Subject: Electric actuator for our web guides

Hello,

We build web guides for paper and film converters and sell them through machinery dealers, mostly as retrofits. We need our own electric linear actuator to push and pull a guide frame sideways, so that the running web keeps its line. We expect 500 a year.

It should travel 150 mm at 40 mm/s against 980 N either way, with 1,600 N for short moments to free a sticky frame. Frames weigh up to 1,000 kg on rolling guides. Running into either end at full speed must do no damage. The unit lies flat and works round the clock, mostly in small corrections near the middle. Halls are dusty, 5 to 40 °C, with some splashing, so IP54.

Space is tight. Retracted, the pivots may be at most 420 mm apart. With brackets and cable it must fit 220 mm width and 105 mm height, and weigh under 7 kg so that one fitter can hold it. Each end must accept 5° of misalignment.

The frame has two M10 holes, 83 mm apart across the push, in a level face 42 mm below the push line. The fixed stand has four M8 holes, 32 mm along the push by 68 mm upright, in a vertical face 47 mm beside it.

Our controller runs a 24 V, 80 W three-phase brushless motor with Hall switches, at up to 4.5 A. It reads position as 0.25 to 4.75 V and has one limit input, all through a ten-pole GX16 plug. Position must be known at power-up, to 0.1 mm.

Dealers' fitters must be able to replace wearing parts with hand tools.

We aim at a works cost of €600, with at most €10,000 for tooling. We have our own mills, lathes, grinding and assembly benches, and regular suppliers for castings, extrusions, mouldings, sheet metal, plating, heat treatment and circuit boards.

Regards,
Purchasing and product management

**Design reasoning**

**What the motor has to give**

The controller fixes the motor: 80 W at 24 V, which means about 0.5 N m at 1,500 rpm. The rod needs 980 N at 40 mm/s, or 39 W, so there is power to spare if the transmission doesn't waste it.

A trapezoidal screw would hold its place without current. At about 35% efficiency, though, with a 5 mm lead and a 3:1 reduction, it gives only 2π × 0.5 × 3 × 0.95 × 0.35 / 0.005 = 630 N. A ball screw at 90% gives 1,610 N from the same motor, so I take a rolled 16 x 5 screw. A rolled one suits the price, and the position sensor will read the rod itself, not the screw.

At 3:1, though, only 10 N of that is left over the 1,600 N peak, and the rod's guide alone takes as much. A reduction of 44:14, or 3.14:1, gives 1,690 N. At 40 mm/s the screw turns at 480 rpm and the motor at 1,510. Rated thrust takes 0.87 N m at the screw and 0.29 N m at the motor. The price of the ball screw is that the frame can push the rod back when the power is off.

**Fitting it between the pivots**

First I try the motor in line. From the front pivot to the back of the screw's bearings I need 300 mm. The motor is 79 mm long and the rear eye takes 29. That makes 408 mm and leaves 12 of the permitted 420 for a coupling and a reduction, which won't fit. So the motor lies beside the barrel, and both stand on one flat housing. The pivots come to 372 mm retracted and 522 extended.

The barrel is 72 mm square and the motor 80, so their axes must be over 76 mm apart; I set 78.9. A plain pair of 3.14:1 gears at that distance needs a wheel of 2 × 78.9 × 44/58 = 120 mm, taller than the 105 allowed. A toothed belt does it with pulleys of 14 and 44 teeth, and the housing is 84 mm high.

The belt is 15 mm wide with a 5 mm pitch. At full motor torque the small pulley, 11.1 mm in pitch radius, pulls 45 N. Tensioned to 55 N a span, the slack side still keeps about 33 N. The motor's pilot sits in an oblong seat. It slides 1.5 mm inward to take the belt and up to 0.8 outward to tension it. An idler would add a bearing and a bracket, so the fitter draws the motor out with 110 N and tightens its four screws.

**The thrust path**

Two 7201 angular contact bearings take thrust both ways. They sit in the housing between a shoulder and a steel retainer with four M4 screws, 400 N each at peak pull. A self-locking nut clamps pulley, shim and inner rings against the screw's shoulder.

The rear eye screws into the housing's cover, in line with the screw. When the rod pulls, the cover hangs on its M4 screws. The two nearest the end take 1,600 × 47.1 / 81.6 / 2 = 460 N each if I ignore the farthest pair.

Ahead of the nut, a steel flange takes the push tube, C45 with a hard chromed outside. Its thinnest section, behind the rear thread, is 22.5 over 18 mm: 143 mm², or 11 MPa at peak. A plug in the tube's end takes the front eye. The tube slides in a PTFE-lined bush in the front cap, behind a wiper.

Spherical rod ends give the misalignment. The eye's side has 2 mm to the washer, whose rim is at 13.5 mm radius, so it tilts about 8°. At the rear, that would let the motor's weight roll the unit until it takes up 106 mm of height. The washers there have a raised rim, 0.5 mm nearer to the eye, which stops it at about 6°, and below 7° with all play. The pins are hardened C45, 12 mm thick. With the load in the middle of a 35 mm span they see 83 MPa at peak.

The front foot is only 26 mm wide along the push. At 1,600 N it tips with 1,600 × 42 = 67 N m over a 13 mm lever, which puts 2.6 kN on each M10 bolt. The bolts must be properly tightened.

**Keeping the rod from turning**

The rod ends swivel, so something in the barrel must hold the nut against up to 1.49 N m. A round tube would need a separate guide rail. An extruded barrel brings two guide channels with it, plus rails for a sensor board and four passages for tie rods. Two acetal pads on a carrier round the nut run in the channels, at about 28 mm radius, so the torque puts only some 27 N on each.

The pads are also the rod's rear bearing. At full reach they are just 42 mm behind the bush's middle. I estimate 3.1 N m from the unit's own weight, which gives about 75 N on the pads. A longer guide would lengthen the retracted unit, but 48 of the 420 mm are left for it if the pads' wear, still to be worked out, demands it.

**Knowing where the rod is**

The motor's Hall switches count 24 steps a turn, or 5 / 75 = 0.07 mm, but they forget the place at power-off. A potentiometer remembers, but constant small corrections would wear one spot of its track. I use a strip board with nine linear Hall sensors, 20 mm apart, and two magnets on the carrier. Nothing touches. A 12 bit output over 5 V gives about 3,690 steps in the 4.5 V span, or 0.04 mm each.

Two limit switches on the same board trip within 1 mm of the stroke's ends. Stopping 1,000 kg from 40 mm/s in another 1.5 mm takes 530 N, and about 900 with the spinning parts, of the motor's 1,690. Polyurethane bumpers wait at 3 mm. Each leaves 2 mm before metal meets metal, and the frame brings 0.8 J to a run-in.

**Making 500 a year**

A pressure die for the housing could swallow the whole tooling budget, so housing, cover and cap are milled from 6061. The bearing and motor seats are cut in one set-up, which keeps the two shafts parallel. The barrel earns its extrusion die; its channels are broached to size. The brackets are sand cast in A356, with 1° of draft, about 2 mm of stock on the sole and up to 3 in the slot. Tube, plug, flange, carrier, pulleys, pins and the rimmed washers are turned. Aluminium matters here: with the unit near 6 kg, a single kilogram of it changed to iron would add 1.7 kg and break the limit.

Motor, screw, bearings, belt, rod ends, bush, seals and connectors are bought.

**Assembly and service**

Bearings and retainer go in first, then the screw with its nut, carrier, tube and plug, the tie rods, barrel and cap. The board slides in from the belt chamber through a window above the bearings. Its lead is clipped to the chamber's floor, in front of the belt, and leaves through a grommet. Pulleys, belt and motor follow, then the cover with its eye, the front eye and the brackets. No cable crosses a moving joint.

In service the cover comes off first. With the motor slackened, the belt then comes out together with the large pulley. The barrel comes off with the board left in place. The nut is greased at mid-stroke through a plugged port under the barrel.

**Check against the request**

- Travel 150 mm: met, with 3 mm beyond at each end.
- 980 N at 40 mm/s: thrust met by calculation, at 0.29 of 0.5 N m. The speed is to be tested: it takes about 1,510 rpm, just over the motor's 1,500, so its maker's curve must first show that speed at 0.29 N m.
- 1,600 N peak: not shown, and to be tested. Of the 1,690 N, which rests on assumed efficiencies, the pads take 75 × 0.2 = 15 N at full reach, which leaves about 75 N for bush and seals. If they take more, the reduction must grow, and with it the motor's speed.
- End impact with 1,000 kg: to be tested. I estimate 0.8 mm of squeeze out of 2 from the frame, and the spinning motor adds to it. The frame alone means 2 × 0.8 J / 0.8 mm = 2,000 N. Bumpers and screws must be worked out for this with the motor still driving.
- Continuous duty at 5 to 40 °C: to be tested, above all motor heat and the lives of nut and bearings, which need calculating from the customer's duty cycle.
- IP54: to be tested. Wiper, O-rings, sealed screws and grommet are there for it.
- Pivot distance: met, 372 of 420 mm.
- Width and height: met, against 220 and 105 mm. They are about 193 and 93 mm over front foot and cable while the housing is held level. Left free, the motor's weight rolls the unit on its rod ends until the rear washers stop it, below 7°. The housing, 84 by 164 mm, then takes up at most 84 × cos 7° + 164 × sin 7° = 103 mm of height.
- Mass: 5.5 to 6 kg estimated, to be weighed.
- Misalignment 5°: met at the rod ends, with 8° at the front and 6° at the rear, if the customer's mounting faces end clear of barrel and housing, which he must confirm.
- Bolt patterns and push line: met, with 83 mm and 42 below the line in front, 32 x 68 mm and 47 beside it at the rear.
- Controller, 24 V, 80 W, 4.5 A and plug: met by the motor chosen and the wiring, except that the customer must say whether the limit input reads our 2.4 and 1.2 V as tripped.
- Position at power-up, to 0.1 mm: to be tested. The step is 0.04 mm, but accuracy depends on teaching each unit, and the board's firmware is still to be written.
- Hand-tool service: met for belt, O-rings and the screwed-on pads, and for bush and wiper, which we supply pressed into a new cap; to be tested for screw and bearings. Belt tension needs a spring balance, motor and harness are changed together, and a new board must be taught on a test stand.
- €600 and €10,000: not costed; suppliers' quotes are still needed. The rolled screw, milled housing, sand castings and single extrusion die serve them.

The weak spots that stay open are the missing brake, the short guide at full reach and the belt without a tensioning screw. We must ask whether the frame may drift without power; if not, the motor needs a brake. If fitters can't hold the belt's tension, the screw must be added.

design.py (build123d, millimetres) builds the pieces and their assembly, and ends with product, the parts list, where each made piece names the folder of its shop programs. Part 1 of 2:

FILE: design.py
"""Electric web guide actuator: 150 mm stroke, 980 N, 40 mm/s, motor folded beside the barrel."""

import math

from build123d import *


# Ratings. Along the rod, x = 0 is the housing's front face, and the rod runs out toward -x.
STROKE, THRUST, SPEED = 150, 980, 40
OVERTRAVEL = 3  # from each end of the stroke to its bumper: the limit switch trips within 1, and 1000 kg stop in 1.5 more
LEAD_IN = 0.5

# Screws (ISO 261, ISO 273): pitch, clearance hole, and each kind's head and key
PITCH = {3: 0.5, 4: 0.7, 5: 0.8, 6: 1, 12: 1.75}
CLEAR = {3: 3.4, 4: 4.5, 5: 5.5, 6: 6.6, 8: 9, 10: 11}
CAP_HEAD = {4: (7, 4, 3), 5: (8.5, 5, 4)}  # ISO 4762
BUTTON_HEAD = {3: (5.7, 1.65, 2), 4: (7.6, 2.2, 2.5), 6: (10.5, 3.3, 4)}  # ISO 7380
SUNK_HEAD = (8.96, 2.48, 2.5)  # ISO 10642 M4
HEX_NUT = {5: (8, 4.7), 12: (18, 10.8)}  # ISO 4032
THIN_NUT_T = 6  # ISO 4035 M12
DRILL_PAST = 3  # pitches that a tap drill goes past its thread
SEAL_CORD, SEAL_DEPTH, SEAL_WIDTH = 1.5, 1.15, 2  # O-rings, squeezed 23%, and their grooves
MOTOR_WASHER, SCREW_SEAL = (10, 5.3, 1), (7, 4.5, 1)  # ISO 7089 M5 and a bonded seal M4

# Belt drive: ISO 13050 profile H5M (HTD)
BELT_PITCH, BELT_TEETH, BELT_W, BELT_BACK, BELT_TOOTH_W, BELT_TOOTH_H = 5, 62, 15, 1.7, 3, 2.05
CORD_RISE = 0.57  # the cords' height over a pulley's tips
MOTOR_TEETH, SCREW_TEETH = 14, 44
# The standard's grooves by tooth count: width, depth, flank angle, tip radius. Their roots are one arc in place of two
TOOTH_GAPS = {MOTOR_TEETH: (3.15, 2, 10, 0.45), SCREW_TEETH: (3.05, 2.05, 2, 0.5)}
CENTRES = 78.9
PULLEY_X, PULLEY_W = 37, 16
SCREW_HUB_D, SCREW_HUB_L, SCREW_WEB, SCREW_RIM_BORE = 24, 4, 6.5, 54
SPANNER_HOLE, SPANNER_SPAN = 5, 44  # a pin spanner holds the large pulley while its nut is tightened
MOTOR_HUB_D, MOTOR_HUB_L, SET_SCREW_AT, SET_SCREW_ANGLES, HUB_SCREW_L = 22, 12, 7, (0, 90), 6
MOTOR_FLANGE_D, SCREW_FLANGE_D, FLANGE_T, FLANGE_BEVEL = 28, 74, 1.5, 0.5  # one flange on each pulley, on opposite sides of the belt

# Housing
HOUSING_L, HOUSING_W, HOUSING_T = 164, 84, 67
AXIS_Z = HOUSING_W / 2
HOUSING_MID = (HOUSING_L - HOUSING_W) / 2
STEP_Y, STEP_X = 37, 13
WALL, RIM, FLOOR_X, CHAMBER_R = 4, 2, 21, 6.5
BOSS_D, BOSS_X, SHOULDER_BORE = 50, 35.5, 27
SPIGOT_D, SPIGOT_H, SPIGOT_PLAY = 64, 3, 0.06
WELL_D, WELL_X = 52, 13.5  # takes the retainer and the retracted carrier
PULLEY_HOLE, MOTOR_SEAT_D, MOTOR_SEAT_DEPTH = 34, 70.1, 3.3
SLACK_TRAVEL, TENSION_TRAVEL = 1.5, 0.8  # the motor slides in to take the belt, and out to tension it
MOTOR_SEAT_Y = CENTRES + (TENSION_TRAVEL - SLACK_TRAVEL) / 2
MOTOR_SEAL_D = 74
WINDOW_W, WINDOW_H, WINDOW_Z = 21, 6, 26  # the encoder board's way in, over the bearings
WINDOW_SILL = WINDOW_Z - WINDOW_H / 2
CLIP_AT, CLIP_REACH, CLIP_T = (34, 2), 8, 1
GROMMET_X, GROMMET_Z, GROMMET_HOLE = 28, -12, 10  # the hole passes the encoder lead's plug

# Cover, let into the housing's back
COVER_T, COVER_PLAY, COVER_EDGE, COVER_SEAL_AT = 10, 0.1, 7.5, 2
COVER_X = HOUSING_T - COVER_T
COVER_LAND, COVER_RELIEF = 5, 0.4  # behind its land the rim is relieved, so that it can't wedge
COVER_BOSS_D, INNER_BOSS_H, OUTER_BOSS_H = 24, 5, 8
EYE_TAP_L, EYE_CORE_D, EYE_CORE_L = 18, 10.2, 21  # the rear rod end's thread is blind
COVER_POCKET, COVER_POCKET_AT, COVER_POCKET_DEPTH = (80, 54, 11), 68, 6  # length, width, corner
COVER_SEAT_D, COVER_SEAT_DEPTH = 7.5, 5
DRAW_THREAD, DRAW_DEPTH, DRAW_AT = 5, 5, (20, 33)  # two blind threads about its middle; screws through a strap across the housing draw it out square

# Barrel
BARREL_W, BARREL_L, BARREL_BEVEL = 72, 208, 6.5
GROOVE_W, GROOVE_DEPTH, GROOVE_SPAN = 6, 2, 45
BARREL_BORE, PORT_SPAN, TIE_ROD_L, PROFILE_R, HOLLOW_R = 63, 54, 225, 0.5, 0.4
CHANNEL_FLOOR, CHANNEL_W, RIB_TIP, RIB_T, BROACH_STOCK = 31, 16, 25, 3, 0.3  # guide channels, broached to size
RAIL_TIP, RAIL_GAP, RAIL_T, SLOT_PLAY = 24, 15.6, 3.6, 0.4  # rails for the encoder board
FUNNEL_D, SPRING_RIB_W = 5, 8  # the rails' lead-ins, and the rib that the board's springs bear on
REGISTER_DEPTH = 3.4
GREASE_THREAD, GREASE_PLUG_L = 6, 6  # port in the underside, over the nut's nipple at mid-stroke; its nylon plug seals with its head

# Front cap with bush and wiper, and the bumpers
CAP_T = 8
NOSE_D, NOSE_H, NOSE_BORE = 38, 5, 26
CAP_SEAT_D, CAP_SEAT_DEPTH = 13, 6  # room for a socket on the tie rods' nuts
BUSH_D, BUSH_L, BUSH_PRESS = 28, 20, 0.06  # ISO 3547, lined with PTFE
BUSH_BOSS_D, BUSH_BOSS_H = 46, BUSH_L - CAP_T
WIPER_D, WIPER_H, WIPER_PRESS = 33, 4, 0.2
FRONT_BUMPER, REAR_BUMPER = (42, 33, 3), (36, 28.4, 3)  # polyurethane of 95 Shore A: outside, bore, thickness
BUMPER_SEAT, BUMPER_PLAY = 1, 0.4
BUMPER_ROOM = 2  # metal to metal when a bumper touches; a run-in with 1000 kg squeezes it 0.8

# Ball screw 16 x 5, nut to DIN 69051 form B with its flange forward, two 7201 bearings back to back
SCREW_D, SCREW_LEAD, SCREW_L, BALL_D, BALL_PCD = 16, 5, 202, 3.2, 16.6
TRACK_RUN_OUT = 2
JOURNAL_D, JOURNAL_L, LOCK_THREAD_L = 12, 30.5, 8  # the journal ends 1 inside the pulley's hub, which leaves the nut its draw
PULLEY_NUT, PULLEY_NUT_SLOT = (22, 17, 5.4), (3, 1.8)  # outside, face, thickness; slots' width and depth
TIP_D, TIP_L, CLIP_GROOVE_D, E_CLIP = 10, 12, 8, (16, 1)
KEY_W, KEY_L, KEY_AT, KEY_SUNK, KEYWAY_TO = 4, 8, 25.5, 2.5, 7.8  # DIN 6885 A; it ends 2 inside the hub
BALL_NUT_D, BALL_NUT_L, NUT_FLANGE_D, NUT_FLANGE_T, NUT_FLATS, NUT_PCD = 28, 38, 48, 10, 40, 38
NUT_HOLE_ANGLES, NUT_SCREW_ANGLES = (-45, 0, 45, 135, 180, 225), (45, 135, 225, 315)
NIPPLE, NIPPLE_TAP_L, GREASE_WAY = (7, 3, 6), 8, 2.5  # DIN 3405 D, M6: flats, head, thread
BEARING, BEARING_X = (12, 32, 10), 12
SHIM, SLIP, SHAFT_PLAY = (18, 12.1, 1), 0.05, 0.02  # DIN 988
RETAINER_D, RETAINER_T, RETAINER_BORE, RETAINER_PCD = WELL_D - 0.1, 4, BALL_NUT_D + 1, 40
RETAINER_RECESS_D, RETAINER_GAP = BEARING[1] + 0.2, 0.5  # the plate stands off the well's floor, so that its screws clamp the outer rings
RETAINER_X = WELL_X - RETAINER_GAP - RETAINER_T
RETAINER_RECESS = RETAINER_X + RETAINER_T - BEARING_X
NUT_X = BEARING_X - BUMPER_ROOM - OVERTRAVEL - BALL_NUT_L
GREASE_X = NUT_X + NUT_FLANGE_T / 2 - STROKE / 2
GUIDE_D, GUIDE_BORE, GUIDE_L, GUIDE_FLOAT = 17.7, 10.1, 8, 0.1

# Carrier, tube flange, push tube and rod plug
CARRIER_D, CARRIER_X = 51, NUT_X + NUT_FLANGE_T
CARRIER_L = RETAINER_X - REAR_BUMPER[2] - OVERTRAVEL - CARRIER_X
PAD_PLAY = 0.1  # over each pad and on each side of it: the acetal runs free when hot, and still bears before the rod can cock in its bush
PAD_L, PAD_W, PAD_SEAT, PAD_AT, PAD_FIT = 13, CHANNEL_W - 2 * PAD_PLAY, 22, 7, 0.06
PAD_T = CHANNEL_FLOOR - PAD_PLAY - PAD_SEAT
PAD_R = 1.5
PAD_T_BAND, PAD_SEAT_BAND = 0.03, 0.02  # plus or minus, on a pad's thickness and on each groove's floor
MAGNET_D, MAGNET_T, MAGNET_AT, MAGNET_SPAN, GLUE_GAP = 10, 3, CARRIER_L / 2, 12, 0.1  # the front one shows its north pole to the sensors, the rear one its south
MAGNET_SEATS = [MAGNET_AT + side * MAGNET_SPAN / 2 for side in (1, -1)]
TUBE_FLANGE_T, TUBE_FLANGE_LIP, TUBE_PILOT, NUT_SCREW_SEAT = 10, 1.5, 2, (9, 5.5)
ROD_D, ROD_PLAY, TUBE_BORE, TUBE_L = 25, 0.1, 18, 192.5  # of the play, the chrome takes 0.04
TUBE_THREAD_D, TUBE_PITCH, TUBE_THREAD_L, PLUG_THREAD_D, PLUG_PITCH, PLUG_THREAD_L = 24, 1, 7.5, 20, 1.5, 14
RELIEF, TUBE_TAP_L, TUBE_CORE_L = {1: (1.6, 0.75), 1.5: (2.5, 1.1)}, 17, 21  # a thread's relief by its pitch: width, depth
TUBE_X = NUT_X - TUBE_FLANGE_T + TUBE_PILOT + TUBE_THREAD_L
PLUG_COLLAR, PLUG_NOSE_D, PLUG_L, PLUG_AF = 2, 21, 10, 18  # over the stroke, its seam with the tube stays outside the wiper
PLUG_X = TUBE_X - TUBE_L

# Rod ends to ISO 12240-4 series K, size 12, and their pins
PIN_D, PIN_PLAY, PIN_CHAMFER = 12, 0.03, 0.6
EYE_D, EYE_W, EYE_REACH, EYE_NECK, EYE_BALL_D, EYE_BALL_W = 30, 12, 54, 21, 22.2, 16
EYE_THREAD, REAR_EYE_REACH = 12, 44  # the rear one's shank is shortened
PIVOT_WASHER = (27, 13, 2.5)  # NF E 25-513 series M, size 12
RIMMED_WASHER, WASHER_RIM = (28, PIN_D + 0.2, 2.95), (18, 0.5)  # at the rear; the rim's outer edge and rise limit the eye's tilt, and so the unit's roll; its bore clears the ball
PIN_GROOVE_D, PIN_GROOVE_W, PIN_SCREW_L = 10.5, 6, 12  # for the set screws
FRONT_PIN_X, REAR_PIN_X = -268, 104

# Brackets
LUG_GAP, LUG_T, DRAFT, CAST_R, CAST_STOCK = 22, 13, 1, 3.5, 2
LUG_SPAN = LUG_GAP + LUG_T
PIN_L = LUG_GAP + 2 * LUG_T
FRONT_FOOT, FRONT_PIN_H, FRONT_TOP, FRONT_TOP_R, FRONT_FOOT_R = (26, 108, 11), 42, 18, 9, 5
FRONT_HOLE_SPAN, FRONT_EDGE_R = 83, 1
REAR_FOOT, REAR_PIN_H, REAR_TOP, REAR_TOP_W, REAR_TOP_R = (49, 84, 15), 47, 19, 24, 4
REAR_HOLE_SPAN = (32, 68)
SPOT_FACE_D, SPOT_FACE_DEPTH = 18, 2  # for ISO 7089 M8 washers
GUSSET_T, GUSSET_H, GUSSET_L = 8, 18, 14
REAR_TURN = 4

# Motor, 80 frame: pilot 70, four holes on a 90 circle
MOTOR_W, MOTOR_L, MOTOR_FLAT, MOTOR_RELIEF_R, SEAM = 80, 79, 52, 6, 0.3
MOTOR_FLANGE_T, MOTOR_FLANGE_R, FRONT_BELL_L, FRAME_L = 7, 5, 11, 46
MOTOR_PILOT_D, MOTOR_PILOT_H, MOTOR_PCD = 70, 3, 90
MOTOR_HOLE = MOTOR_PCD / 2 * math.sqrt(0.5)
SHAFT_D, SHAFT_L, SHAFT_FLAT, SHAFT_HOLE = 10, 40, 0.5, 18
STATOR_D, STATOR_BORE, STACK_L, SLOT_D, TOOTH_W, SHOE_T = 66, 36, 30, 58, 4, 1.5
SLOTS, POLES, AIR_GAP, STACK_AT = 12, 8, 0.5, -22
COIL_T, BELL_HUB_D, TIE_PCD, TIE_D, TIE_HEAD = 2.5, 32, 73, 3, (5.5, 3)
MOTOR_BEARING, FRONT_BEARING_AT, REAR_BEARING_AT = (10, 26, 8), -7, -75
HALL_BOARD_AT, OUTLET, OUTLET_AT, OUTLET_Z = -65, (7, 14, 14), -68, 14

# Encoder board, with its parts facing the screw. Its strip lies in the barrel's rails, and its head in the belt chamber
BOARD_W, BOARD_T, BOARD_Z, BOARD_TIP_X, BOARD_NOSE, BOARD_R = 18, 1.6, 27.6, -180, 3, 1
BOARD_HEAD_X, BOARD_HEAD_L, BOARD_WING, BOARD_HOLE = FLOOR_X + 0.5, 13.5, 27.5, 3.2
HOLDER_W, HOLDER_L, BOARD_SCREW_SPAN, HOLDER_SCREW_SPAN = 10, 32, 23, 9
SPRING_XS, SPRING_W, SPRING_T, SPRING_BEND = (-170, -120, -70, -20), 2, 0.15, 0.3  # each presses with 0.8 N
SPRING_FOOT, SPRING_ARM = 2, 4
SENSORS, SENSOR_PITCH = 9, 20
SENSOR_MID_X = CARRIER_X + MAGNET_AT - STROKE / 2
LIMIT_AT = 0.2  # the limit switches lie so far beyond the magnets' middle at each end of the stroke, and trip 0.5 later
SOCKET, SOCKET_X, SOCKET_Y, LATCH = (4.1, 9.5, 4.3), BOARD_HEAD_X + BOARD_HEAD_L / 2, 24.5, (1, 3, 0.4)  # JST GH, five poles

# Cable, GX16 plug and tie
CABLE_D, MOTOR_LEAD_D, ENCODER_LEAD_D = 5.5, 5, 3.5
CONNECTOR_AT, CONNECTOR_TURN = (-37, 118, 78), -7
CONNECTOR_NOSE, CONNECTOR_RING, CONNECTOR_BODY, CONNECTOR_CLAMP = (16, 6), (20, 14), (14, 13), (11, 7)
CLAMP_SCREW_SPAN = 13
SPLICE, SPLICE_AT, SPLICE_TURN = (28, 14, 9), (5.5, 118, 88.5), 20
TIE_X, TIE_W, TIE_T, TIE_BUNDLE = -19, 4.6, 1.2, (126, 88, 42)

COVER_ROW = HOUSING_W / 2 - COVER_EDGE
COVER_BOSSES = ((-COVER_ROW, 4.5), (CENTRES - MOTOR_HOLE, 7.5), (2 * HOUSING_MID + COVER_ROW, 9.5))  # place, radius
COVER_HOLES = [(x, side * COVER_ROW) for x, _ in COVER_BOSSES for side in (1, -1)]
DRAW_HOLES = [(HOUSING_MID + side * DRAW_AT[0], side * DRAW_AT[1]) for side in (1, -1)]
HOLDER_HOLES = [(side * HOLDER_SCREW_SPAN / 2, BOARD_Z + HOLDER_W / 2) for side in (1, -1)]
BOARD_HOLES = [(FLOOR_X + HOLDER_W / 2, side * BOARD_SCREW_SPAN / 2) for side in (1, -1)]
FUNNELS = [(side * (RAIL_GAP + BOARD_W) / 4, BOARD_Z - (BOARD_T - SLOT_PLAY) / 2) for side in (1, -1)]
PORTS = [(a * PORT_SPAN / 2, b * PORT_SPAN / 2) for a, b in ((1, 1), (-1, 1), (-1, -1), (1, -1))]
MOTOR_HOLES = [(CENTRES + a * MOTOR_HOLE, b * MOTOR_HOLE) for a, b in ((1, 1), (-1, 1), (-1, -1), (1, -1))]
COVER_THREAD, MOTOR_THREAD, PORT_THREAD, RETAINER_THREAD, CLIP_THREAD, HOLDER_THREAD, NUT_THREAD = 12, 11, 11, 10, 10, 8, 12  # depths
ON_FLOOR = (Align.CENTER, Align.CENTER, Align.MIN)
HANGING = (Align.CENTER, Align.CENTER, Align.MAX)


def polar(radius, degrees):
    return radius * math.cos(math.radians(degrees)), radius * math.sin(math.radians(degrees))


NUT_HOLES = [polar(NUT_PCD / 2, a) for a in NUT_HOLE_ANGLES]
NUT_SCREWS = [polar(NUT_PCD / 2, a) for a in NUT_SCREW_ANGLES]
RETAINER_HOLES = [polar(RETAINER_PCD / 2, a) for a in (45, 135, 225, 315)]


def from_below(z):
    """A plane at z for holes that run toward +Z."""
    return Plane((0, 0, z), x_dir=(1, 0, 0), z_dir=(0, 0, -1))


def tapped_hole(d, depth):
    """A blind thread at the current locations, with its tap drill running on."""
    Cylinder(d / 2, depth, align=HANGING, mode=Mode.SUBTRACT)
    Cylinder((d - PITCH[d]) / 2, depth + DRILL_PAST * PITCH[d], align=HANGING, mode=Mode.SUBTRACT)


def bore(d, depth, lead_in=0):
    """A flat-bottomed bore at the current locations."""
    Cylinder(d / 2, depth, align=HANGING, mode=Mode.SUBTRACT)
    if lead_in:
        Cone(d / 2, d / 2 + lead_in, lead_in, align=HANGING, mode=Mode.SUBTRACT)


def half_section(points):
    """The half section of a round piece, from (diameter, z) points."""
    with BuildSketch(Plane.XZ) as section:
        with BuildLine():
            Polyline([(d / 2, z) for d, z in points], close=True)
        make_face()
    return section.sketch


def ring_points(outside, inside, length, c):
    """A ring on z = 0 with its four edges chamfered."""
    return [(inside + 2 * c, 0), (outside - 2 * c, 0), (outside, c), (outside, length - c),
            (outside - 2 * c, length), (inside + 2 * c, length), (inside, length - c), (inside, c)]


# ---------------------------------------------------------------- housing and cover
def cover_outline(inset=0):
    """The opening in the housing's back, drawn in by inset."""
    with BuildSketch() as outline:
        with Locations((HOUSING_MID, 0)):
            RectangleRounded(HOUSING_L - 2 * (RIM + inset), HOUSING_W - 2 * (RIM + inset), COVER_EDGE - RIM - inset)
    return outline.sketch


def chamber_outline():
    """The belt chamber, with six bosses for the cover's and the motor's screws."""
    half_l, half_w = HOUSING_L / 2 - WALL, HOUSING_W / 2 - WALL
    with BuildSketch() as outline:
        with Locations((HOUSING_MID, 0)):
            RectangleRounded(2 * half_l, 2 * half_w, COVER_EDGE - WALL)
        for x, radius in COVER_BOSSES:
            with Locations((x, COVER_ROW), (x, -COVER_ROW)):
                Circle(radius, mode=Mode.SUBTRACT)
        on_walls = [v for v in outline.vertices() if abs(v.Y) > half_w - 0.01 or abs(v.X - HOUSING_MID) > half_l - 0.01]
        fillet(on_walls, CHAMBER_R)
    return outline.sketch


def boss_outline():
    """The bearing boss, flat under the encoder board."""
    with BuildSketch() as outline:
        Circle(BOSS_D / 2)
        with Locations((0, WINDOW_SILL)):
            Rectangle(BOSS_D, BOSS_D, align=(Align.CENTER, Align.MIN), mode=Mode.SUBTRACT)
    return outline.sketch


def make_housing():
    """Z runs from the barrel's face to the back, X from the screw to the motor."""
    with BuildPart() as housing:
        with Locations((HOUSING_MID, 0)):
            Box(HOUSING_L, HOUSING_W, HOUSING_T, align=ON_FLOOR)
        with Locations((STEP_Y, 0)):
            Box(HOUSING_L, HOUSING_W, STEP_X, align=(Align.MIN, Align.CENTER, Align.MIN), mode=Mode.SUBTRACT)
        Cylinder((SPIGOT_D - SPIGOT_PLAY) / 2, SPIGOT_H, align=HANGING)
        chamfer(housing.edges().sort_by(Axis.Z)[0], LEAD_IN)
        # Belt chamber, cover seat and bearing boss
        extrude(Plane.XY.offset(FLOOR_X) * chamber_outline(), HOUSING_T - FLOOR_X, mode=Mode.SUBTRACT)
        extrude(Plane.XY.offset(COVER_X) * cover_outline(), COVER_T, mode=Mode.SUBTRACT)
        chamfer(housing.faces().sort_by(Axis.Z)[-1].inner_wires()[0].edges(), LEAD_IN)
        extrude(Plane.XY.offset(FLOOR_X) * boss_outline(), BOSS_X - FLOOR_X, dir=(0, 0, 1))
        # Well, H7 bearing seat and shoulder
        with Locations(from_below(-SPIGOT_H)):
            bore(WELL_D, SPIGOT_H + WELL_X, LEAD_IN)
            bore(SHOULDER_BORE, SPIGOT_H + BOSS_X)
        with Locations(from_below(WELL_X)):
            bore(BEARING[1], BEARING_X + 2 * BEARING[2] - WELL_X, LEAD_IN)
            with Locations(*RETAINER_HOLES):
                tapped_hole(4, RETAINER_THREAD)
        # Motor seat, oblong to tension the belt, and its O-ring's groove
        with BuildSketch(Plane.XY.offset(STEP_X)):
            with Locations((MOTOR_SEAT_Y, 0)):
                SlotCenterToCenter(SLACK_TRAVEL + TENSION_TRAVEL, MOTOR_SEAT_D)
        extrude(amount=MOTOR_SEAT_DEPTH, mode=Mode.SUBTRACT)
        with BuildSketch(Plane.XY.offset(STEP_X)):
            with Locations((MOTOR_SEAT_Y, 0)):
                Circle(MOTOR_SEAL_D / 2 + SEAL_WIDTH)
                Circle(MOTOR_SEAL_D / 2, mode=Mode.SUBTRACT)
        extrude(amount=SEAL_DEPTH, mode=Mode.SUBTRACT)
        with Locations(from_below(STEP_X)):
            with Locations((CENTRES, 0)):
                bore(PULLEY_HOLE, FLOOR_X - STEP_X)
            with Locations(*MOTOR_HOLES):
                tapped_hole(5, MOTOR_THREAD)
        # Blind threads for tie rods, cover, clip and the board's holder
        with Locations(from_below(0)):
            with Locations(*PORTS):
                tapped_hole(5, PORT_THREAD)
        with Locations(*[(x, y, COVER_X) for x, y in COVER_HOLES]):
            tapped_hole(4, COVER_THREAD)
        with Locations((*CLIP_AT, FLOOR_X)):
            tapped_hole(4, CLIP_THREAD)
        with Locations(*[(x, y, FLOOR_X) for x, y in HOLDER_HOLES]):
            tapped_hole(4, HOLDER_THREAD)
        # Ways of the encoder board and its lead
        with BuildSketch(Plane.XY.offset(FLOOR_X)):
            with Locations((0, WINDOW_Z)):
                SlotOverall(WINDOW_W, WINDOW_H)
        extrude(amount=-FLOOR_X - SPIGOT_H, mode=Mode.SUBTRACT)
        with Locations(Plane((HOUSING_MID + HOUSING_L / 2, GROMMET_Z, GROMMET_X), z_dir=(1, 0, 0))):
            bore(GROMMET_HOLE, WALL + 1)
    return housing.part


def make_housing_cover():
    """Its inner face lies on z = 0. It carries the rear rod end in a blind thread, in line with the screw."""
    with BuildPart() as cover:
        extrude(cover_outline(COVER_PLAY), COVER_T)
        chamfer(cover.edges().group_by(Axis.Z)[0], LEAD_IN)
        with BuildSketch(Plane.XY.offset(COVER_SEAL_AT)):
            add(cover_outline())
            add(cover_outline(SEAL_DEPTH), mode=Mode.SUBTRACT)
        extrude(amount=SEAL_WIDTH, mode=Mode.SUBTRACT)
        with BuildSketch(Plane.XY.offset(COVER_LAND)):
            add(cover_outline())
            add(cover_outline(COVER_PLAY + COVER_RELIEF), mode=Mode.SUBTRACT)
        extrude(amount=COVER_T - COVER_LAND, mode=Mode.SUBTRACT)
        with BuildSketch():
            with Locations((COVER_POCKET_AT, 0)):
                RectangleRounded(*COVER_POCKET)
        extrude(amount=COVER_POCKET_DEPTH, mode=Mode.SUBTRACT)
        with Locations((0, 0, -INNER_BOSS_H)):
            Cylinder(COVER_BOSS_D / 2, INNER_BOSS_H + COVER_T + OUTER_BOSS_H, align=ON_FLOOR)
        with Locations((0, 0, COVER_T + OUTER_BOSS_H)):
            bore(EYE_THREAD, EYE_TAP_L, LEAD_IN)
            bore(EYE_CORE_D, EYE_CORE_L)
        with Locations((0, 0, COVER_T)):
            with Locations(*COVER_HOLES):
                CounterBoreHole(CLEAR[4] / 2, COVER_SEAT_D / 2, COVER_SEAT_DEPTH, COVER_T)
            with Locations(*DRAW_HOLES):
                tapped_hole(DRAW_THREAD, DRAW_DEPTH)
    return cover.part


# ---------------------------------------------------------------- barrel and nose
def barrel_outline():
    with BuildSketch() as outline:
        Rectangle(BARREL_W, BARREL_W)
        chamfer(outline.vertices(), BARREL_BEVEL)
    return outline.sketch


def barrel_profile(stock=0):
    """The extruded section: grooved outside; inside, two guide channels, the board's rails and rib, and four ports for the tie rods.

    stock: what the channels have before they are broached.
    """
    with BuildSketch() as hollow:
        Circle(BARREL_BORE / 2)
        with PolarLocations(RIB_TIP, 2):
            Rectangle(BARREL_W, CHANNEL_W + 2 * RIB_T, align=(Align.MIN, Align.CENTER), mode=Mode.SUBTRACT)
        Rectangle(2 * (CHANNEL_FLOOR - stock), CHANNEL_W - 2 * stock)
        with Locations(*[(side * (RAIL_GAP + RAIL_T) / 2, RAIL_TIP) for side in (1, -1)]):
            Rectangle(RAIL_T, BARREL_W, align=(Align.CENTER, Align.MIN), mode=Mode.SUBTRACT)
        with Locations((0, WINDOW_SILL + WINDOW_H)):
            Rectangle(SPRING_RIB_W, BARREL_W, align=(Align.CENTER, Align.MIN), mode=Mode.SUBTRACT)
        with Locations((0, BOARD_Z - BOARD_T)):
            Rectangle(BOARD_W + SLOT_PLAY, BOARD_T + SLOT_PLAY, align=(Align.CENTER, Align.MIN))
        fillet(hollow.vertices(), HOLLOW_R)
    with BuildSketch() as profile:
        add(barrel_outline())
        with PolarLocations(BARREL_W / 2, 4):
            with GridLocations(0, GROOVE_SPAN, 1, 2):
                Rectangle(2 * GROOVE_DEPTH, GROOVE_W, mode=Mode.SUBTRACT)
        fillet(profile.vertices(), PROFILE_R)
        add(hollow.sketch, mode=Mode.SUBTRACT)
        with Locations(*PORTS):
            Circle(CLEAR[5] / 2, mode=Mode.SUBTRACT)
    return profile.sketch


def make_barrel():
    """It runs from z = 0 at the housing to -BARREL_L. Four tie rods clamp it between cap and housing."""
    with BuildPart() as barrel:
        extrude(barrel_profile(), BARREL_L, dir=(0, 0, -1))
        with Locations(Plane.XY, from_below(-BARREL_L)):
            bore(SPIGOT_D, REGISTER_DEPTH)
            bore(SPIGOT_D + 2 * SEAL_WIDTH, SEAL_DEPTH)
        with Locations(*[(x, y, -REGISTER_DEPTH) for x, y in FUNNELS]):
            Cone(0, FUNNEL_D / 2, FUNNEL_D / 2, align=HANGING, mode=Mode.SUBTRACT)
        with Locations(Plane((0, -BARREL_W / 2, GREASE_X), z_dir=(0, -1, 0))):
            bore(GREASE_THREAD, BARREL_W - BARREL_BORE)
    return barrel.part


def make_front_cap():
    """Its joint face lies on z = 0, and the nose points to +Z. The boss behind it holds the bush and the bumper."""
    with BuildPart() as cap:
        extrude(barrel_outline(), CAP_T)
        Cylinder((SPIGOT_D - SPIGOT_PLAY) / 2, SPIGOT_H, align=HANGING)
        with Locations((0, 0, CAP_T)):
            Cylinder(NOSE_D / 2, NOSE_H, align=ON_FLOOR)
        ends = cap.edges().sort_by(Axis.Z)
        chamfer([ends[0], ends[-1]], LEAD_IN)
        Cylinder(BUSH_BOSS_D / 2, BUSH_BOSS_H, align=HANGING)
        with Locations(from_below(-BUSH_BOSS_H)):
            bore(BUSH_D, BUSH_L, LEAD_IN)
        with Locations((0, 0, CAP_T + NOSE_H)):
            bore(WIPER_D, WIPER_H, LEAD_IN)
            bore(NOSE_BORE, CAP_T + NOSE_H)
        with BuildSketch(Plane.XY.offset(-BUSH_BOSS_H)):
            Circle((FRONT_BUMPER[0] + BUMPER_PLAY) / 2)
            Circle((FRONT_BUMPER[1] - BUMPER_PLAY) / 2, mode=Mode.SUBTRACT)
        extrude(amount=BUMPER_SEAT, mode=Mode.SUBTRACT)
        with Locations(*[(x, y, CAP_T) for x, y in PORTS]):
            CounterBoreHole(CLEAR[5] / 2, CAP_SEAT_D / 2, CAP_SEAT_DEPTH, CAP_T)
    return cap.part


def ring(outside, inside, thickness):
    with BuildPart() as flat_ring:
        with BuildSketch():
            Circle(outside / 2)
            Circle(inside / 2, mode=Mode.SUBTRACT)
        extrude(amount=thickness)
    return flat_ring.part


def make_front_bumper():
    return ring(*FRONT_BUMPER)


def make_rear_bumper():
    return ring(*REAR_BUMPER)


def make_encoder_board():
    """X runs along the barrel, from the housing's front face. The head takes two screws, and the socket on its wing."""
    with BuildPart() as board:
        with BuildSketch() as outline:
            with Locations((BOARD_TIP_X, 0)):
                Rectangle(BOARD_HEAD_X - BOARD_TIP_X, BOARD_W, align=(Align.MIN, Align.CENTER))
            chamfer(outline.vertices().group_by(Axis.X)[0], BOARD_NOSE)
            with Locations((BOARD_HEAD_X, -BOARD_WING)):
                Rectangle(BOARD_HEAD_L, BOARD_WING + HOLDER_L / 2, align=(Align.MIN, Align.MIN))
            fillet([v for v in outline.vertices() if v.X > 0 and abs(v.Y) < BOARD_W / 2 + 0.01], BOARD_R)
            with Locations(*BOARD_HOLES):
                Circle(BOARD_HOLE / 2, mode=Mode.SUBTRACT)
        extrude(amount=BOARD_T)
    return board.part


def make_board_holder():
    """A bar along X that stands on the chamber's floor at z = 0. The board is screwed to its -Y side."""
    with BuildPart() as holder:
        Box(HOLDER_L, HOLDER_W, HOLDER_W, align=ON_FLOOR)
        with GridLocations(HOLDER_SCREW_SPAN, 0, 2, 1):
            Hole(CLEAR[4] / 2)
        with Locations(Plane((0, -HOLDER_W / 2, HOLDER_W / 2), x_dir=(1, 0, 0), z_dir=(0, -1, 0))):
            with GridLocations(BOARD_SCREW_SPAN, 0, 2, 1):
                bore(3, HOLDER_W)
    return holder.part


# ---------------------------------------------------------------- rod
def make_nut_carrier():
    """A collar on the ball nut's body, with the nut's flange on z = 0. Its pads are the rod's rear bearing, as far from the bush as they can be."""
    with BuildPart() as carrier:
        revolve(half_section(ring_points(CARRIER_D, BALL_NUT_D, CARRIER_L, LEAD_IN)), Axis.Z)
        Box(CARRIER_D + 1, NUT_FLATS, CARRIER_L, align=ON_FLOOR, mode=Mode.INTERSECT)
        with Locations(from_below(0)):
            with Locations(*NUT_SCREWS):
                tapped_hole(5, NUT_THREAD)
        with PolarLocations(PAD_SEAT, 2):
            Box(PAD_T, PAD_W + PAD_FIT, CARRIER_L, align=(Align.MIN, Align.CENTER, Align.MIN), mode=Mode.SUBTRACT)
        with Locations(*[Plane((side * PAD_SEAT, 0, PAD_AT), z_dir=(side, 0, 0)) for side in (1, -1)]):
            bore(4, PAD_SEAT)
        with Locations(*[Plane((0, NUT_FLATS / 2, z), z_dir=(0, 1, 0)) for z in MAGNET_SEATS]):
            bore(MAGNET_D + GLUE_GAP, MAGNET_T)
    return carrier.part


def make_tube_flange():
    """It lies on the ball nut's flange at z = 0, centred by a lip, and takes the tube from +Z. Four screws draw it to the carrier."""
    top, c = TUBE_FLANGE_T, LEAD_IN
    points = [(TUBE_THREAD_D, 0), (NUT_FLANGE_D, 0), (NUT_FLANGE_D, c - TUBE_FLANGE_LIP), (NUT_FLANGE_D + 2 * c, -TUBE_FLANGE_LIP),
              (CARRIER_D, -TUBE_FLANGE_LIP), (CARRIER_D, top - c), (CARRIER_D - 2 * c, top), (ROD_D + 2 * c, top), (ROD_D, top - c),
              (ROD_D, top - TUBE_PILOT), (TUBE_THREAD_D, top - TUBE_PILOT)]
    with BuildPart() as flange:
        revolve(half_section(points), Axis.Z)
        Box(CARRIER_D + 1, NUT_FLATS, 3 * top, mode=Mode.INTERSECT)
        with Locations(*[(x, y, top) for x, y in NUT_SCREWS]):
            CounterBoreHole(CLEAR[5] / 2, NUT_SCREW_SEAT[0] / 2, NUT_SCREW_SEAT[1], top)
    return flange.part


def make_guide_pad():
    with BuildPart() as pad:
        with BuildSketch():
            RectangleRounded(PAD_L, PAD_W, PAD_R)
        extrude(amount=PAD_T)
        chamfer(pad.edges().group_by(Axis.Z)[-1], LEAD_IN)
        with Locations((0, 0, PAD_T)):
            CounterSinkHole(CLEAR[4] / 2, SUNK_HEAD[0] / 2 + LEAD_IN, PAD_T, 90)
    return pad.part


def stud_points(d, pitch, length):
    """A fine male thread from its tip at z = 0, with a relief at the shoulder."""
    width, depth = RELIEF[pitch]
    root = d - 2 * depth
    return [(root, 0), (d, depth), (d, length - width), (root, length - width), (root, length)]


def make_push_tube():
    """M24 x 1 into the flange at z = 0; M20 x 1.5 for the plug at the far end. Both are drawn up to their shoulders with thread locker.

    Short as they are, each thread bears more than the neck behind it.
    """
    d = ROD_D - ROD_PLAY
    outside = [*stud_points(TUBE_THREAD_D, TUBE_PITCH, TUBE_THREAD_L), (d, TUBE_THREAD_L), (d, TUBE_L - LEAD_IN), (d - 2 * LEAD_IN, TUBE_L)]
    thread_end, core_end, core = TUBE_L - TUBE_TAP_L, TUBE_L - TUBE_CORE_L, PLUG_THREAD_D - PLUG_PITCH
    inside = [(PLUG_THREAD_D + 2 * LEAD_IN, TUBE_L), (PLUG_THREAD_D, TUBE_L - LEAD_IN), (PLUG_THREAD_D, thread_end),
              (core, thread_end), (core, core_end), (TUBE_BORE, core_end), (TUBE_BORE, LEAD_IN), (TUBE_BORE + 2 * LEAD_IN, 0)]
    with BuildPart() as tube:
        revolve(half_section(outside + inside), Axis.Z)
    return tube.part


def make_rod_plug():
    """Its collar lies on the tube's end at z = 0. Tapped M12 for the rod end, with flats to hold it by."""
    d = ROD_D - ROD_PLAY
    stud = [(dia, z - PLUG_THREAD_L) for dia, z in stud_points(PLUG_THREAD_D, PLUG_PITCH, PLUG_THREAD_L)]
    head = [(d, 0), (d, PLUG_COLLAR - 1), (d - 2, PLUG_COLLAR), (PLUG_NOSE_D, PLUG_COLLAR),
            (PLUG_NOSE_D, PLUG_L - LEAD_IN), (PLUG_NOSE_D - 2 * LEAD_IN, PLUG_L)]
    with BuildPart() as plug:
        revolve(half_section([*stud, *head, (EYE_THREAD, PLUG_L), (EYE_THREAD, -PLUG_THREAD_L)]), Axis.Z)
        with Locations((0, 0, PLUG_COLLAR)):
            with PolarLocations(PLUG_AF / 2, 2):
                Box(ROD_D, ROD_D, PLUG_L, align=(Align.MIN, Align.CENTER, Align.MIN), mode=Mode.SUBTRACT)
    return plug.part


def make_tip_guide():
    with BuildPart() as guide:
        revolve(half_section(ring_points(GUIDE_D, GUIDE_BORE, GUIDE_L, LEAD_IN)), Axis.Z)
    return guide.part


# ---------------------------------------------------------------- bearings and belt drive
def make_bearing_retainer():
    """It is centred in the well, and its recess at z = 0 bears on the outer ring. The nut's tail passes through it, and the board over its flat."""
    c = LEAD_IN
    points = [(RETAINER_RECESS_D, 0), (RETAINER_D - 2 * c, 0), (RETAINER_D, c), (RETAINER_D, RETAINER_T - c), (RETAINER_D - 2 * c, RETAINER_T),
              (RETAINER_BORE, RETAINER_T), (RETAINER_BORE, RETAINER_RECESS), (RETAINER_RECESS_D, RETAINER_RECESS)]
    with BuildPart() as retainer:
        revolve(half_section(points), Axis.Z)
        with Locations((0, WINDOW_SILL)):
            Box(RETAINER_D, RETAINER_D, RETAINER_T, align=(Align.CENTER, Align.MIN, Align.MIN), mode=Mode.SUBTRACT)
        with Locations(*[(x, y, RETAINER_T) for x, y in RETAINER_HOLES]):
            CounterSinkHole(CLEAR[4] / 2, SUNK_HEAD[0] / 2, RETAINER_T, 90)
    return retainer.part


def pitch_radius(teeth):
    return teeth * BELT_PITCH / (2 * math.pi)


def tip_diameter(teeth):
    return 2 * (pitch_radius(teeth) - CORD_RISE)


def pulley_outline(teeth):
    """HTD teeth, with a gap on +X."""
    radius = tip_diameter(teeth) / 2
    width, depth, flare, tip_radius = TOOTH_GAPS[teeth]
    root = Vector(polar(width / 2, 90 + flare)) + Vector(width / 2 - depth, 0)
    mouth = root + Vector(polar(depth, flare))
    with BuildSketch() as gap:
        with BuildLine():
            ThreePointArc(root, (-depth, 0), (root.X, -root.Y))
            Polyline((root.X, -root.Y), (mouth.X, -mouth.Y), mouth, root)
        make_face()
    with BuildSketch() as outline:
        Circle(radius)
        with PolarLocations(radius, teeth):
            add(gap.sketch, mode=Mode.SUBTRACT)
        fillet([v for v in outline.vertices() if math.hypot(v.X, v.Y) > radius - 0.01], tip_radius)
    return outline.sketch


def tooth_bevel(teeth, end, way):
    """The half section of what is turned off the teeth's free end, to lead them into the belt. way: toward the flange."""
    tip, c = tip_diameter(teeth), LEAD_IN
    return half_section([(tip - 2 * c, end), (tip + 2 * c, end), (tip + 2 * c, end + 2 * way * c)])


SPANNER_HOLES = [(0, side * SPANNER_SPAN / 2) for side in (1, -1)]


def make_screw_pulley():
    """The teeth run from z = 0 up to the flange. It is hollow at the back, round the lock nut."""
    top = PULLEY_W + FLANGE_T
    flange = [(0, PULLEY_W), (tip_diameter(SCREW_TEETH), PULLEY_W), (SCREW_FLANGE_D, PULLEY_W + FLANGE_BEVEL), (SCREW_FLANGE_D, top), (0, top)]
    with BuildPart() as pulley:
        extrude(pulley_outline(SCREW_TEETH), PULLEY_W, dir=(0, 0, 1))
        revolve(tooth_bevel(SCREW_TEETH, 0, 1), Axis.Z, mode=Mode.SUBTRACT)
        revolve(half_section(flange), Axis.Z)
        Cylinder(SCREW_HUB_D / 2, SCREW_HUB_L, align=HANGING)
        with Locations((0, 0, top)):
            bore(SCREW_RIM_BORE, top - SCREW_WEB)
        with Locations(from_below(-SCREW_HUB_L)):
            bore(JOURNAL_D, SCREW_HUB_L + SCREW_WEB, LEAD_IN)
        with Locations(*[(x, y, SCREW_WEB) for x, y in SPANNER_HOLES]):
            bore(SPANNER_HOLE, SCREW_WEB)
        Box(KEYWAY_TO, KEY_W, 2 * PULLEY_W, align=(Align.MIN, Align.CENTER, Align.CENTER), mode=Mode.SUBTRACT)
    return pulley.part


def make_motor_pulley():
    """The teeth run up from the flange at z = 0. Two set screws in the hub bear on the shaft's flats."""
    c = 0.3
    points = [(0, -MOTOR_HUB_L), (MOTOR_HUB_D - 2 * c, -MOTOR_HUB_L), (MOTOR_HUB_D, c - MOTOR_HUB_L), (MOTOR_HUB_D, -FLANGE_T),
              (MOTOR_FLANGE_D, -FLANGE_T), (MOTOR_FLANGE_D, -FLANGE_BEVEL), (tip_diameter(MOTOR_TEETH), 0), (0, 0)]
    with BuildPart() as pulley:
        revolve(half_section(points), Axis.Z)
        extrude(pulley_outline(MOTOR_TEETH), PULLEY_W, dir=(0, 0, 1))
        revolve(tooth_bevel(MOTOR_TEETH, PULLEY_W, -1), Axis.Z, mode=Mode.SUBTRACT)
        with Locations(from_below(-MOTOR_HUB_L)):
            bore(SHAFT_D, MOTOR_HUB_L + PULLEY_W, c)
        with Locations(*[Plane((*polar(MOTOR_HUB_D / 2, a), -SET_SCREW_AT), z_dir=(*polar(1, a), 0)) for a in SET_SCREW_ANGLES]):
            bore(4, MOTOR_HUB_D / 2 - 3)
    return pulley.part


# ---------------------------------------------------------------- brackets
def bracket_side(foot, pin_height, top, stock):
    """A bracket seen along the rod, in its mould's parting plane. stock: what the casting has on sole and slot."""
    sole, deck = -pin_height - stock, foot[2] - pin_height
    with BuildSketch(Plane.YZ) as side:
        with Locations((0, sole)):
            Rectangle(foot[1], deck - sole, align=(Align.CENTER, Align.MIN))
            Rectangle(LUG_GAP + 2 * LUG_T, top - sole, align=(Align.CENTER, Align.MIN))
        fillet([v for v in side.vertices() if abs(v.Y - deck) < 0.01 and abs(v.X) < LUG_SPAN], CAST_R)
        with Locations((0, deck + stock)):
            RectangleRounded(LUG_GAP - 2 * stock - 2, 2 * pin_height, CAST_R, align=(Align.CENTER, Align.MIN), mode=Mode.SUBTRACT)
    return side.sketch


def front_casting(stock):
    """The pin lies along Y through the origin, over the foot; the mould parts at x = 0."""
    width, length, thick = FRONT_FOOT
    with BuildPart() as casting:
        extrude(bracket_side(FRONT_FOOT, FRONT_PIN_H, FRONT_TOP, stock), width / 2, both=True, taper=DRAFT)
        with BuildSketch():
            RectangleRounded(width, length + 1, FRONT_FOOT_R + 0.5)
        extrude(amount=length, both=True, mode=Mode.INTERSECT)
        with BuildSketch(Plane.XZ):
            with Locations((0, FRONT_TOP + 0.2)):
                RectangleRounded(width, length, FRONT_TOP_R, align=(Align.CENTER, Align.MAX))
        extrude(amount=length, both=True, mode=Mode.INTERSECT)
        outer = [(e, abs(e.center().X), abs(e.center().Y), e.center().Z) for e in casting.edges() if abs(e.center().Y) > LUG_SPAN / 2 + 1]
        fillet([e for e, x, y, z in outer if x > 0.1 and z > thick - FRONT_PIN_H - 1 and (x > width / 2 - 1 or y > LUG_SPAN or z > 0)], FRONT_EDGE_R)
    return casting.part


def rear_casting(stock):
    """As the front one, with tapered lugs on a wider foot, and a gusset outside each lug."""
    width, length, thick = REAR_FOOT
    deck, lug_face = thick - REAR_PIN_H, LUG_GAP / 2 + LUG_T
    with BuildPart() as casting:
        extrude(bracket_side(REAR_FOOT, REAR_PIN_H, REAR_TOP, stock), width / 2, both=True, taper=DRAFT)
        with BuildSketch(Plane.XZ) as face:
            half = [(width / 2, -REAR_PIN_H - stock), (width / 2, deck + CAST_R), (REAR_TOP_W / 2, REAR_TOP + 0.2)]
            Polygon(*half, *[(-x, z) for x, z in reversed(half)], align=None)
            fillet(face.vertices().group_by(Axis.Y)[-1], REAR_TOP_R)
        extrude(amount=length, both=True, mode=Mode.INTERSECT)
        with BuildSketch(Plane.YZ):
            Polygon((lug_face - 1, deck - 1), (lug_face + GUSSET_L + 1, deck - 1), (lug_face - 1, deck + GUSSET_H + 1), align=None)
            mirror(about=Plane.YZ)
        extrude(amount=GUSSET_T / 2, both=True, taper=DRAFT)
        roots = [e for e in casting.edges() if abs(abs(e.center().X) - GUSSET_T / 2) < 0.01 and abs(e.center().Y) > lug_face - 0.5
                 and (abs(e.center().Y) - lug_face) / GUSSET_L + (e.center().Z - deck) / GUSSET_H < 0.8]
        fillet(roots, 2)
    return casting.part


def machined_bracket(casting, foot, pin_height, top, holes, hole_d, spot_faced=False):
    """Sole, slot, H7 pin bore, two M5 set screws and the bolt holes, which are spot-faced where they lie close to the lugs."""
    with BuildPart() as bracket:
        add(casting)
        with Locations((0, 0, -pin_height)):
            Box(2 * foot[0], 2 * foot[1], foot[2], align=HANGING, mode=Mode.SUBTRACT)
        with Locations((0, 0, foot[2] - pin_height)):
            Box(2 * foot[0], LUG_GAP, 2 * pin_height, align=ON_FLOOR, mode=Mode.SUBTRACT)
            with Locations(*holes):
                bore(hole_d, foot[2])
                if spot_faced:
                    with Locations((0, 0, CAST_R)):
                        bore(SPOT_FACE_D, CAST_R + SPOT_FACE_DEPTH)
        with Locations(Plane.XZ.offset(LUG_GAP / 2 + LUG_T)):
            bore(PIN_D, LUG_GAP + 2 * LUG_T, 1)
        with Locations((0, 0, top + 1)):
            with GridLocations(0, LUG_SPAN, 1, 2):
                bore(5, top)
    return bracket.part


FRONT_HOLES = [(0, side * FRONT_HOLE_SPAN / 2) for side in (1, -1)]
REAR_HOLES = [(a * REAR_HOLE_SPAN[0] / 2, b * REAR_HOLE_SPAN[1] / 2) for a, b in ((1, 1), (-1, 1), (-1, -1), (1, -1))]


def make_front_bracket():
    return machined_bracket(front_casting(CAST_STOCK), FRONT_FOOT, FRONT_PIN_H, FRONT_TOP, FRONT_HOLES, CLEAR[10])


def make_rear_bracket():
    return machined_bracket(rear_casting(CAST_STOCK), REAR_FOOT, REAR_PIN_H, REAR_TOP, REAR_HOLES, CLEAR[8], spot_faced=True)


def make_pivot_pin():
    with BuildPart() as pin:
        Cylinder((PIN_D - PIN_PLAY) / 2, PIN_L)
        chamfer(pin.edges().filter_by(GeomType.CIRCLE), PIN_CHAMFER)
        with BuildSketch(*[Plane.XY.offset(side * LUG_SPAN / 2) for side in (1, -1)]):
            Circle(PIN_D)
            Circle(PIN_GROOVE_D / 2, mode=Mode.SUBTRACT)
        extrude(amount=PIN_GROOVE_W / 2, both=True, mode=Mode.SUBTRACT)
    return pin.part


def make_rimmed_washer():
    """It lies on the rear ball's face at z = 0, and its rim stands toward the eye."""
    outside, hole, thick = RIMMED_WASHER
    inside, rise = WASHER_RIM
    with BuildPart() as rimmed:
        revolve(half_section([(hole, 0), (inside, 0), (inside, -rise), (outside - 2 * rise, -rise), (outside, 0), (outside, thick), (hole, thick)]), Axis.Z)
    return rimmed.part


# ---------------------------------------------------------------- bought: motor
def motor_outline():
    """The square frame with its relieved corners."""
    relief = MOTOR_W - MOTOR_FLAT
    with BuildSketch() as outline:
        Rectangle(MOTOR_W, MOTOR_W)
        with GridLocations(MOTOR_W, MOTOR_W, 2, 2):
            RectangleRounded(relief, relief, MOTOR_RELIEF_R, mode=Mode.SUBTRACT)
        fillet([v for v in outline.vertices() if max(abs(v.X), abs(v.Y)) > MOTOR_W / 2 - 0.01], 1)
    return outline.sketch


def make_motor_front_bell():
    """All parts of the motor have its flange face at z = 0, and the shaft toward +Z."""
    with BuildPart() as bell:
        extrude(motor_outline(), FRONT_BELL_L, dir=(0, 0, -1))
        chamfer(bell.edges().group_by(Axis.Z)[0], SEAM)
        with BuildSketch():
            RectangleRounded(MOTOR_W, MOTOR_W, MOTOR_FLANGE_R)
        extrude(amount=-MOTOR_FLANGE_T)
        with GridLocations(2 * MOTOR_HOLE, 2 * MOTOR_HOLE, 2, 2):
            bore(CLEAR[6], MOTOR_FLANGE_T)
        Cylinder(MOTOR_PILOT_D / 2, MOTOR_PILOT_H, align=ON_FLOOR)
        with Locations(from_below(-FRONT_BELL_L)):
            bore(STATOR_D, FRONT_BELL_L + FRONT_BEARING_AT + 1)
            bore(MOTOR_BEARING[1], FRONT_BELL_L + FRONT_BEARING_AT + MOTOR_BEARING[2])
            bore(SHAFT_HOLE, FRONT_BELL_L + MOTOR_PILOT_H)
            with PolarLocations(TIE_PCD / 2, 4, 45):
                bore(TIE_D, FRONT_BELL_L - 2)
    return bell.part


def make_motor_frame():
    with BuildPart() as frame:
        with BuildSketch(Plane.XY.offset(-FRONT_BELL_L)):
            add(motor_outline())
            Circle(STATOR_D / 2, mode=Mode.SUBTRACT)
            with PolarLocations(TIE_PCD / 2, 4, 45):
                Circle(CLEAR[TIE_D] / 2, mode=Mode.SUBTRACT)
        extrude(amount=-FRAME_L)
    return frame.part


def make_motor_stator():
    with BuildPart() as stator:
        with BuildSketch(Plane.XY.offset(STACK_AT)):
            Circle(STATOR_D / 2)
            Circle(SLOT_D / 2, mode=Mode.SUBTRACT)
            Circle(STATOR_BORE / 2 + SHOE_T)
            with PolarLocations(SLOT_D / 4, SLOTS):
                Rectangle(SLOT_D / 2 + 1, TOOTH_W)
            with PolarLocations(STATOR_BORE / 2, SLOTS, 180 / SLOTS):
                Rectangle(4 * SHOE_T, SHOE_T, mode=Mode.SUBTRACT)
            Circle(STATOR_BORE / 2, mode=Mode.SUBTRACT)
        extrude(amount=-STACK_L)
    return stator.part

def make_motor_winding():
    """A coil round each tooth, and the ring of links between them."""
    inner, outer = STATOR_BORE / 2 + SHOE_T, SLOT_D / 2 - 1
    with BuildPart() as winding:
        teeth = [Plane((*polar(inner, a), STACK_AT - STACK_L / 2), x_dir=(*polar(1, a + 90), 0), z_dir=(*polar(1, a), 0))
                 for a in range(0, 360, 360 // SLOTS)]
        with BuildSketch(*teeth):
            RectangleRounded(TOOTH_W + 2 * COIL_T, STACK_L + 2 * COIL_T, COIL_T)
            Rectangle(TOOTH_W, STACK_L, mode=Mode.SUBTRACT)
        extrude(amount=outer - inner)
        with BuildSketch(Plane.XY.offset(STACK_AT - STACK_L - COIL_T + 1)):
            Circle(outer - 1)
            Circle(outer - 1 - COIL_T, mode=Mode.SUBTRACT)
        extrude(amount=-COIL_T)
    return winding.part


def make_motor_rear_bell():
    """With the outlet of the lead on its outer side."""
    joint = -FRONT_BELL_L - FRAME_L
    with BuildPart() as bell:
        extrude(Plane.XY.offset(-MOTOR_L) * motor_outline(), MOTOR_L + joint, dir=(0, 0, 1))
        chamfer(bell.edges().group_by(Axis.Z)[0], 0.8)
        chamfer(bell.edges().group_by(Axis.Z)[-1], SEAM)
        with Locations((MOTOR_W / 2, OUTLET_Z, OUTLET_AT)):
            Box(*OUTLET, align=(Align.MIN, Align.CENTER, Align.CENTER))
        with Locations((0, 0, joint)):
            bore(STATOR_D, joint - REAR_BEARING_AT)
        with Locations((0, 0, REAR_BEARING_AT)):
            Cylinder(BELL_HUB_D / 2, HALL_BOARD_AT - REAR_BEARING_AT, align=ON_FLOOR)
        with Locations((0, 0, joint)):
            bore(MOTOR_BEARING[1], joint - REAR_BEARING_AT)
            bore(SHAFT_HOLE, joint - REAR_BEARING_AT + 1)
        with Locations(from_below(-MOTOR_L)):
            with PolarLocations(TIE_PCD / 2, 4, 45):
                CounterBoreHole(CLEAR[TIE_D] / 2, TIE_HEAD[0] / 2 + 0.5, TIE_HEAD[1], MOTOR_L + joint)
    return bell.part


def make_motor_rotor():
    """Shaft with two flats, and the core with its eight magnets."""
    radius = STATOR_BORE / 2 - AIR_GAP
    with BuildPart() as rotor:
        with Locations((0, 0, REAR_BEARING_AT)):
            Cylinder(SHAFT_D / 2, SHAFT_L - REAR_BEARING_AT, align=ON_FLOOR)
        chamfer(rotor.edges().filter_by(GeomType.CIRCLE), LEAD_IN)
        with Locations((0, 0, FRONT_BEARING_AT)):
            Cylinder(SHAFT_D / 2 + 2, FRONT_BEARING_AT - REAR_BEARING_AT - MOTOR_BEARING[2], align=HANGING)
        with BuildSketch(Plane.XY.offset(STACK_AT)):
            Circle(radius)
            with PolarLocations(radius, POLES):
                Rectangle(6, 2, mode=Mode.SUBTRACT)
        extrude(amount=-STACK_L)
        with Locations(*[Location((*polar(SHAFT_D - SHAFT_FLAT, a), SHAFT_L), a) for a in SET_SCREW_ANGLES]):
            Box(SHAFT_D, SHAFT_D, SHAFT_L - 2 * MOTOR_PILOT_H, align=HANGING, mode=Mode.SUBTRACT)
    return rotor.part


def make_motor_hall_board():
    """Three Hall switches look at the ends of the rotor's magnets."""
    reach = STACK_AT - STACK_L - 2 * AIR_GAP - HALL_BOARD_AT - BOARD_T
    with BuildPart() as board:
        with Locations((0, 0, HALL_BOARD_AT)):
            add(ring(SLOT_D, SHAFT_HOLE, BOARD_T))
        with Locations((0, 0, HALL_BOARD_AT + BOARD_T)):
            with PolarLocations(STATOR_BORE / 2 - 2, 3, -30, 90):
                Box(1.5, 4, reach, align=ON_FLOOR)
    return board.part


def make_motor_tie_screw():
    across, high = TIE_HEAD
    return socket_screw(TIE_D, MOTOR_L - 2 * high, [(TIE_D, 0), (across, 0), (across, high)], high, 2.5)


# ---------------------------------------------------------------- bought: screw, bearings, belt, rod ends
def make_ball_screw():
    """Its shoulder lies on z = 0 and the journal points to +Z."""
    end, tip, groove, c = JOURNAL_L + LOCK_THREAD_L, -SCREW_L - TIP_L, -SCREW_L - GUIDE_L - GUIDE_FLOAT, LEAD_IN
    points = [(0, end), (JOURNAL_D - 2 * c, end), (JOURNAL_D, end - c), (JOURNAL_D, JOURNAL_L), (JOURNAL_D - SHAFT_PLAY, JOURNAL_L),
              (JOURNAL_D - SHAFT_PLAY, 2 * BEARING[2]), (JOURNAL_D, 2 * BEARING[2]), (JOURNAL_D, 0), (SCREW_D, 0),
              (SCREW_D, c - SCREW_L), (SCREW_D - 2 * c, -SCREW_L), (TIP_D, -SCREW_L), (TIP_D, groove), (CLIP_GROOVE_D, groove),
              (CLIP_GROOVE_D, groove - E_CLIP[1] - SLIP), (TIP_D, groove - E_CLIP[1] - SLIP), (TIP_D, tip + c), (TIP_D - 2 * c, tip), (0, tip)]
    with BuildPart() as track:
        with BuildLine():
            turn = Helix(SCREW_LEAD, SCREW_LEAD, BALL_PCD / 2)
        with BuildSketch(Plane.XZ):
            with Locations((BALL_PCD / 2, 0)):
                Circle(BALL_D / 2)
        sweep(path=turn, is_frenet=True)
    with BuildPart() as screw:
        revolve(half_section(points), Axis.Z)
        with BuildSketch(Plane((JOURNAL_D / 2 - KEY_SUNK, 0, KEY_AT), x_dir=(0, 0, 1), z_dir=(1, 0, 0))):
            SlotOverall(KEY_L, KEY_W)
        extrude(amount=KEY_W, mode=Mode.SUBTRACT)
        with Locations(*[(0, 0, -TRACK_RUN_OUT - k * SCREW_LEAD) for k in range(1, SCREW_L // SCREW_LEAD)]):
            add(track.part, mode=Mode.SUBTRACT)
    return screw.part


def make_ball_nut():
    """The back of its flange lies on z = 0, and the body points to +Z. The grease hole is in the flat on -Y."""
    with BuildPart() as nut:
        with BuildSketch():
            Circle((NUT_FLANGE_D - SHAFT_PLAY) / 2)
            Rectangle(NUT_FLANGE_D + 1, NUT_FLATS, mode=Mode.INTERSECT)
            with Locations(*NUT_HOLES):
                Circle(CLEAR[5] / 2, mode=Mode.SUBTRACT)
        extrude(amount=NUT_FLANGE_T)
        Cylinder((BALL_NUT_D - SHAFT_PLAY) / 2, BALL_NUT_L, align=ON_FLOOR)
        chamfer(nut.edges().sort_by(Axis.Z)[-1], LEAD_IN)
        Hole((SCREW_D + 0.1) / 2)
        with Locations(Plane((0, -NUT_FLATS / 2, NUT_FLANGE_T / 2), z_dir=(0, -1, 0))):
            bore(GREASE_THREAD, NIPPLE_TAP_L)
            bore(GREASE_WAY, NUT_FLATS / 2)
    return nut.part


def make_grease_nipple():
    """A funnel for a needle nozzle; its head stands on z = 0."""
    flats, head, length = NIPPLE
    with BuildPart() as nipple:
        with BuildSketch():
            RegularPolygon(flats / 2, 6, major_radius=False)
        extrude(amount=head)
        Cylinder(GREASE_THREAD / 2, length, align=HANGING)
        with Locations((0, 0, head)):
            bore(GREASE_WAY, head + length, head / 2)
    return nipple.part


def make_nose_bush():
    with BuildPart() as bush:
        revolve(half_section(ring_points(BUSH_D + BUSH_PRESS, ROD_D, BUSH_L, 0.3)), Axis.Z)
    return bush.part


def make_inner_ring(d, outside, width):
    return ring(d + 0.32 * (outside - d), d, width)


def make_outer_ring(d, outside, width):
    """Set back from the faces between the rings."""
    inside, land = d + 0.32 * (outside - d) + 0.1, outside - 0.3 * (outside - d)
    points = [(land, 0), (outside - 0.6, 0), (outside, 0.3), (outside, width - 0.3), (outside - 0.6, width), (land, width),
              (land, width - 0.5), (inside, width - 0.5), (inside, 0.5), (land, 0.5)]
    with BuildPart() as outer:
        revolve(half_section(points), Axis.Z)
    return outer.part
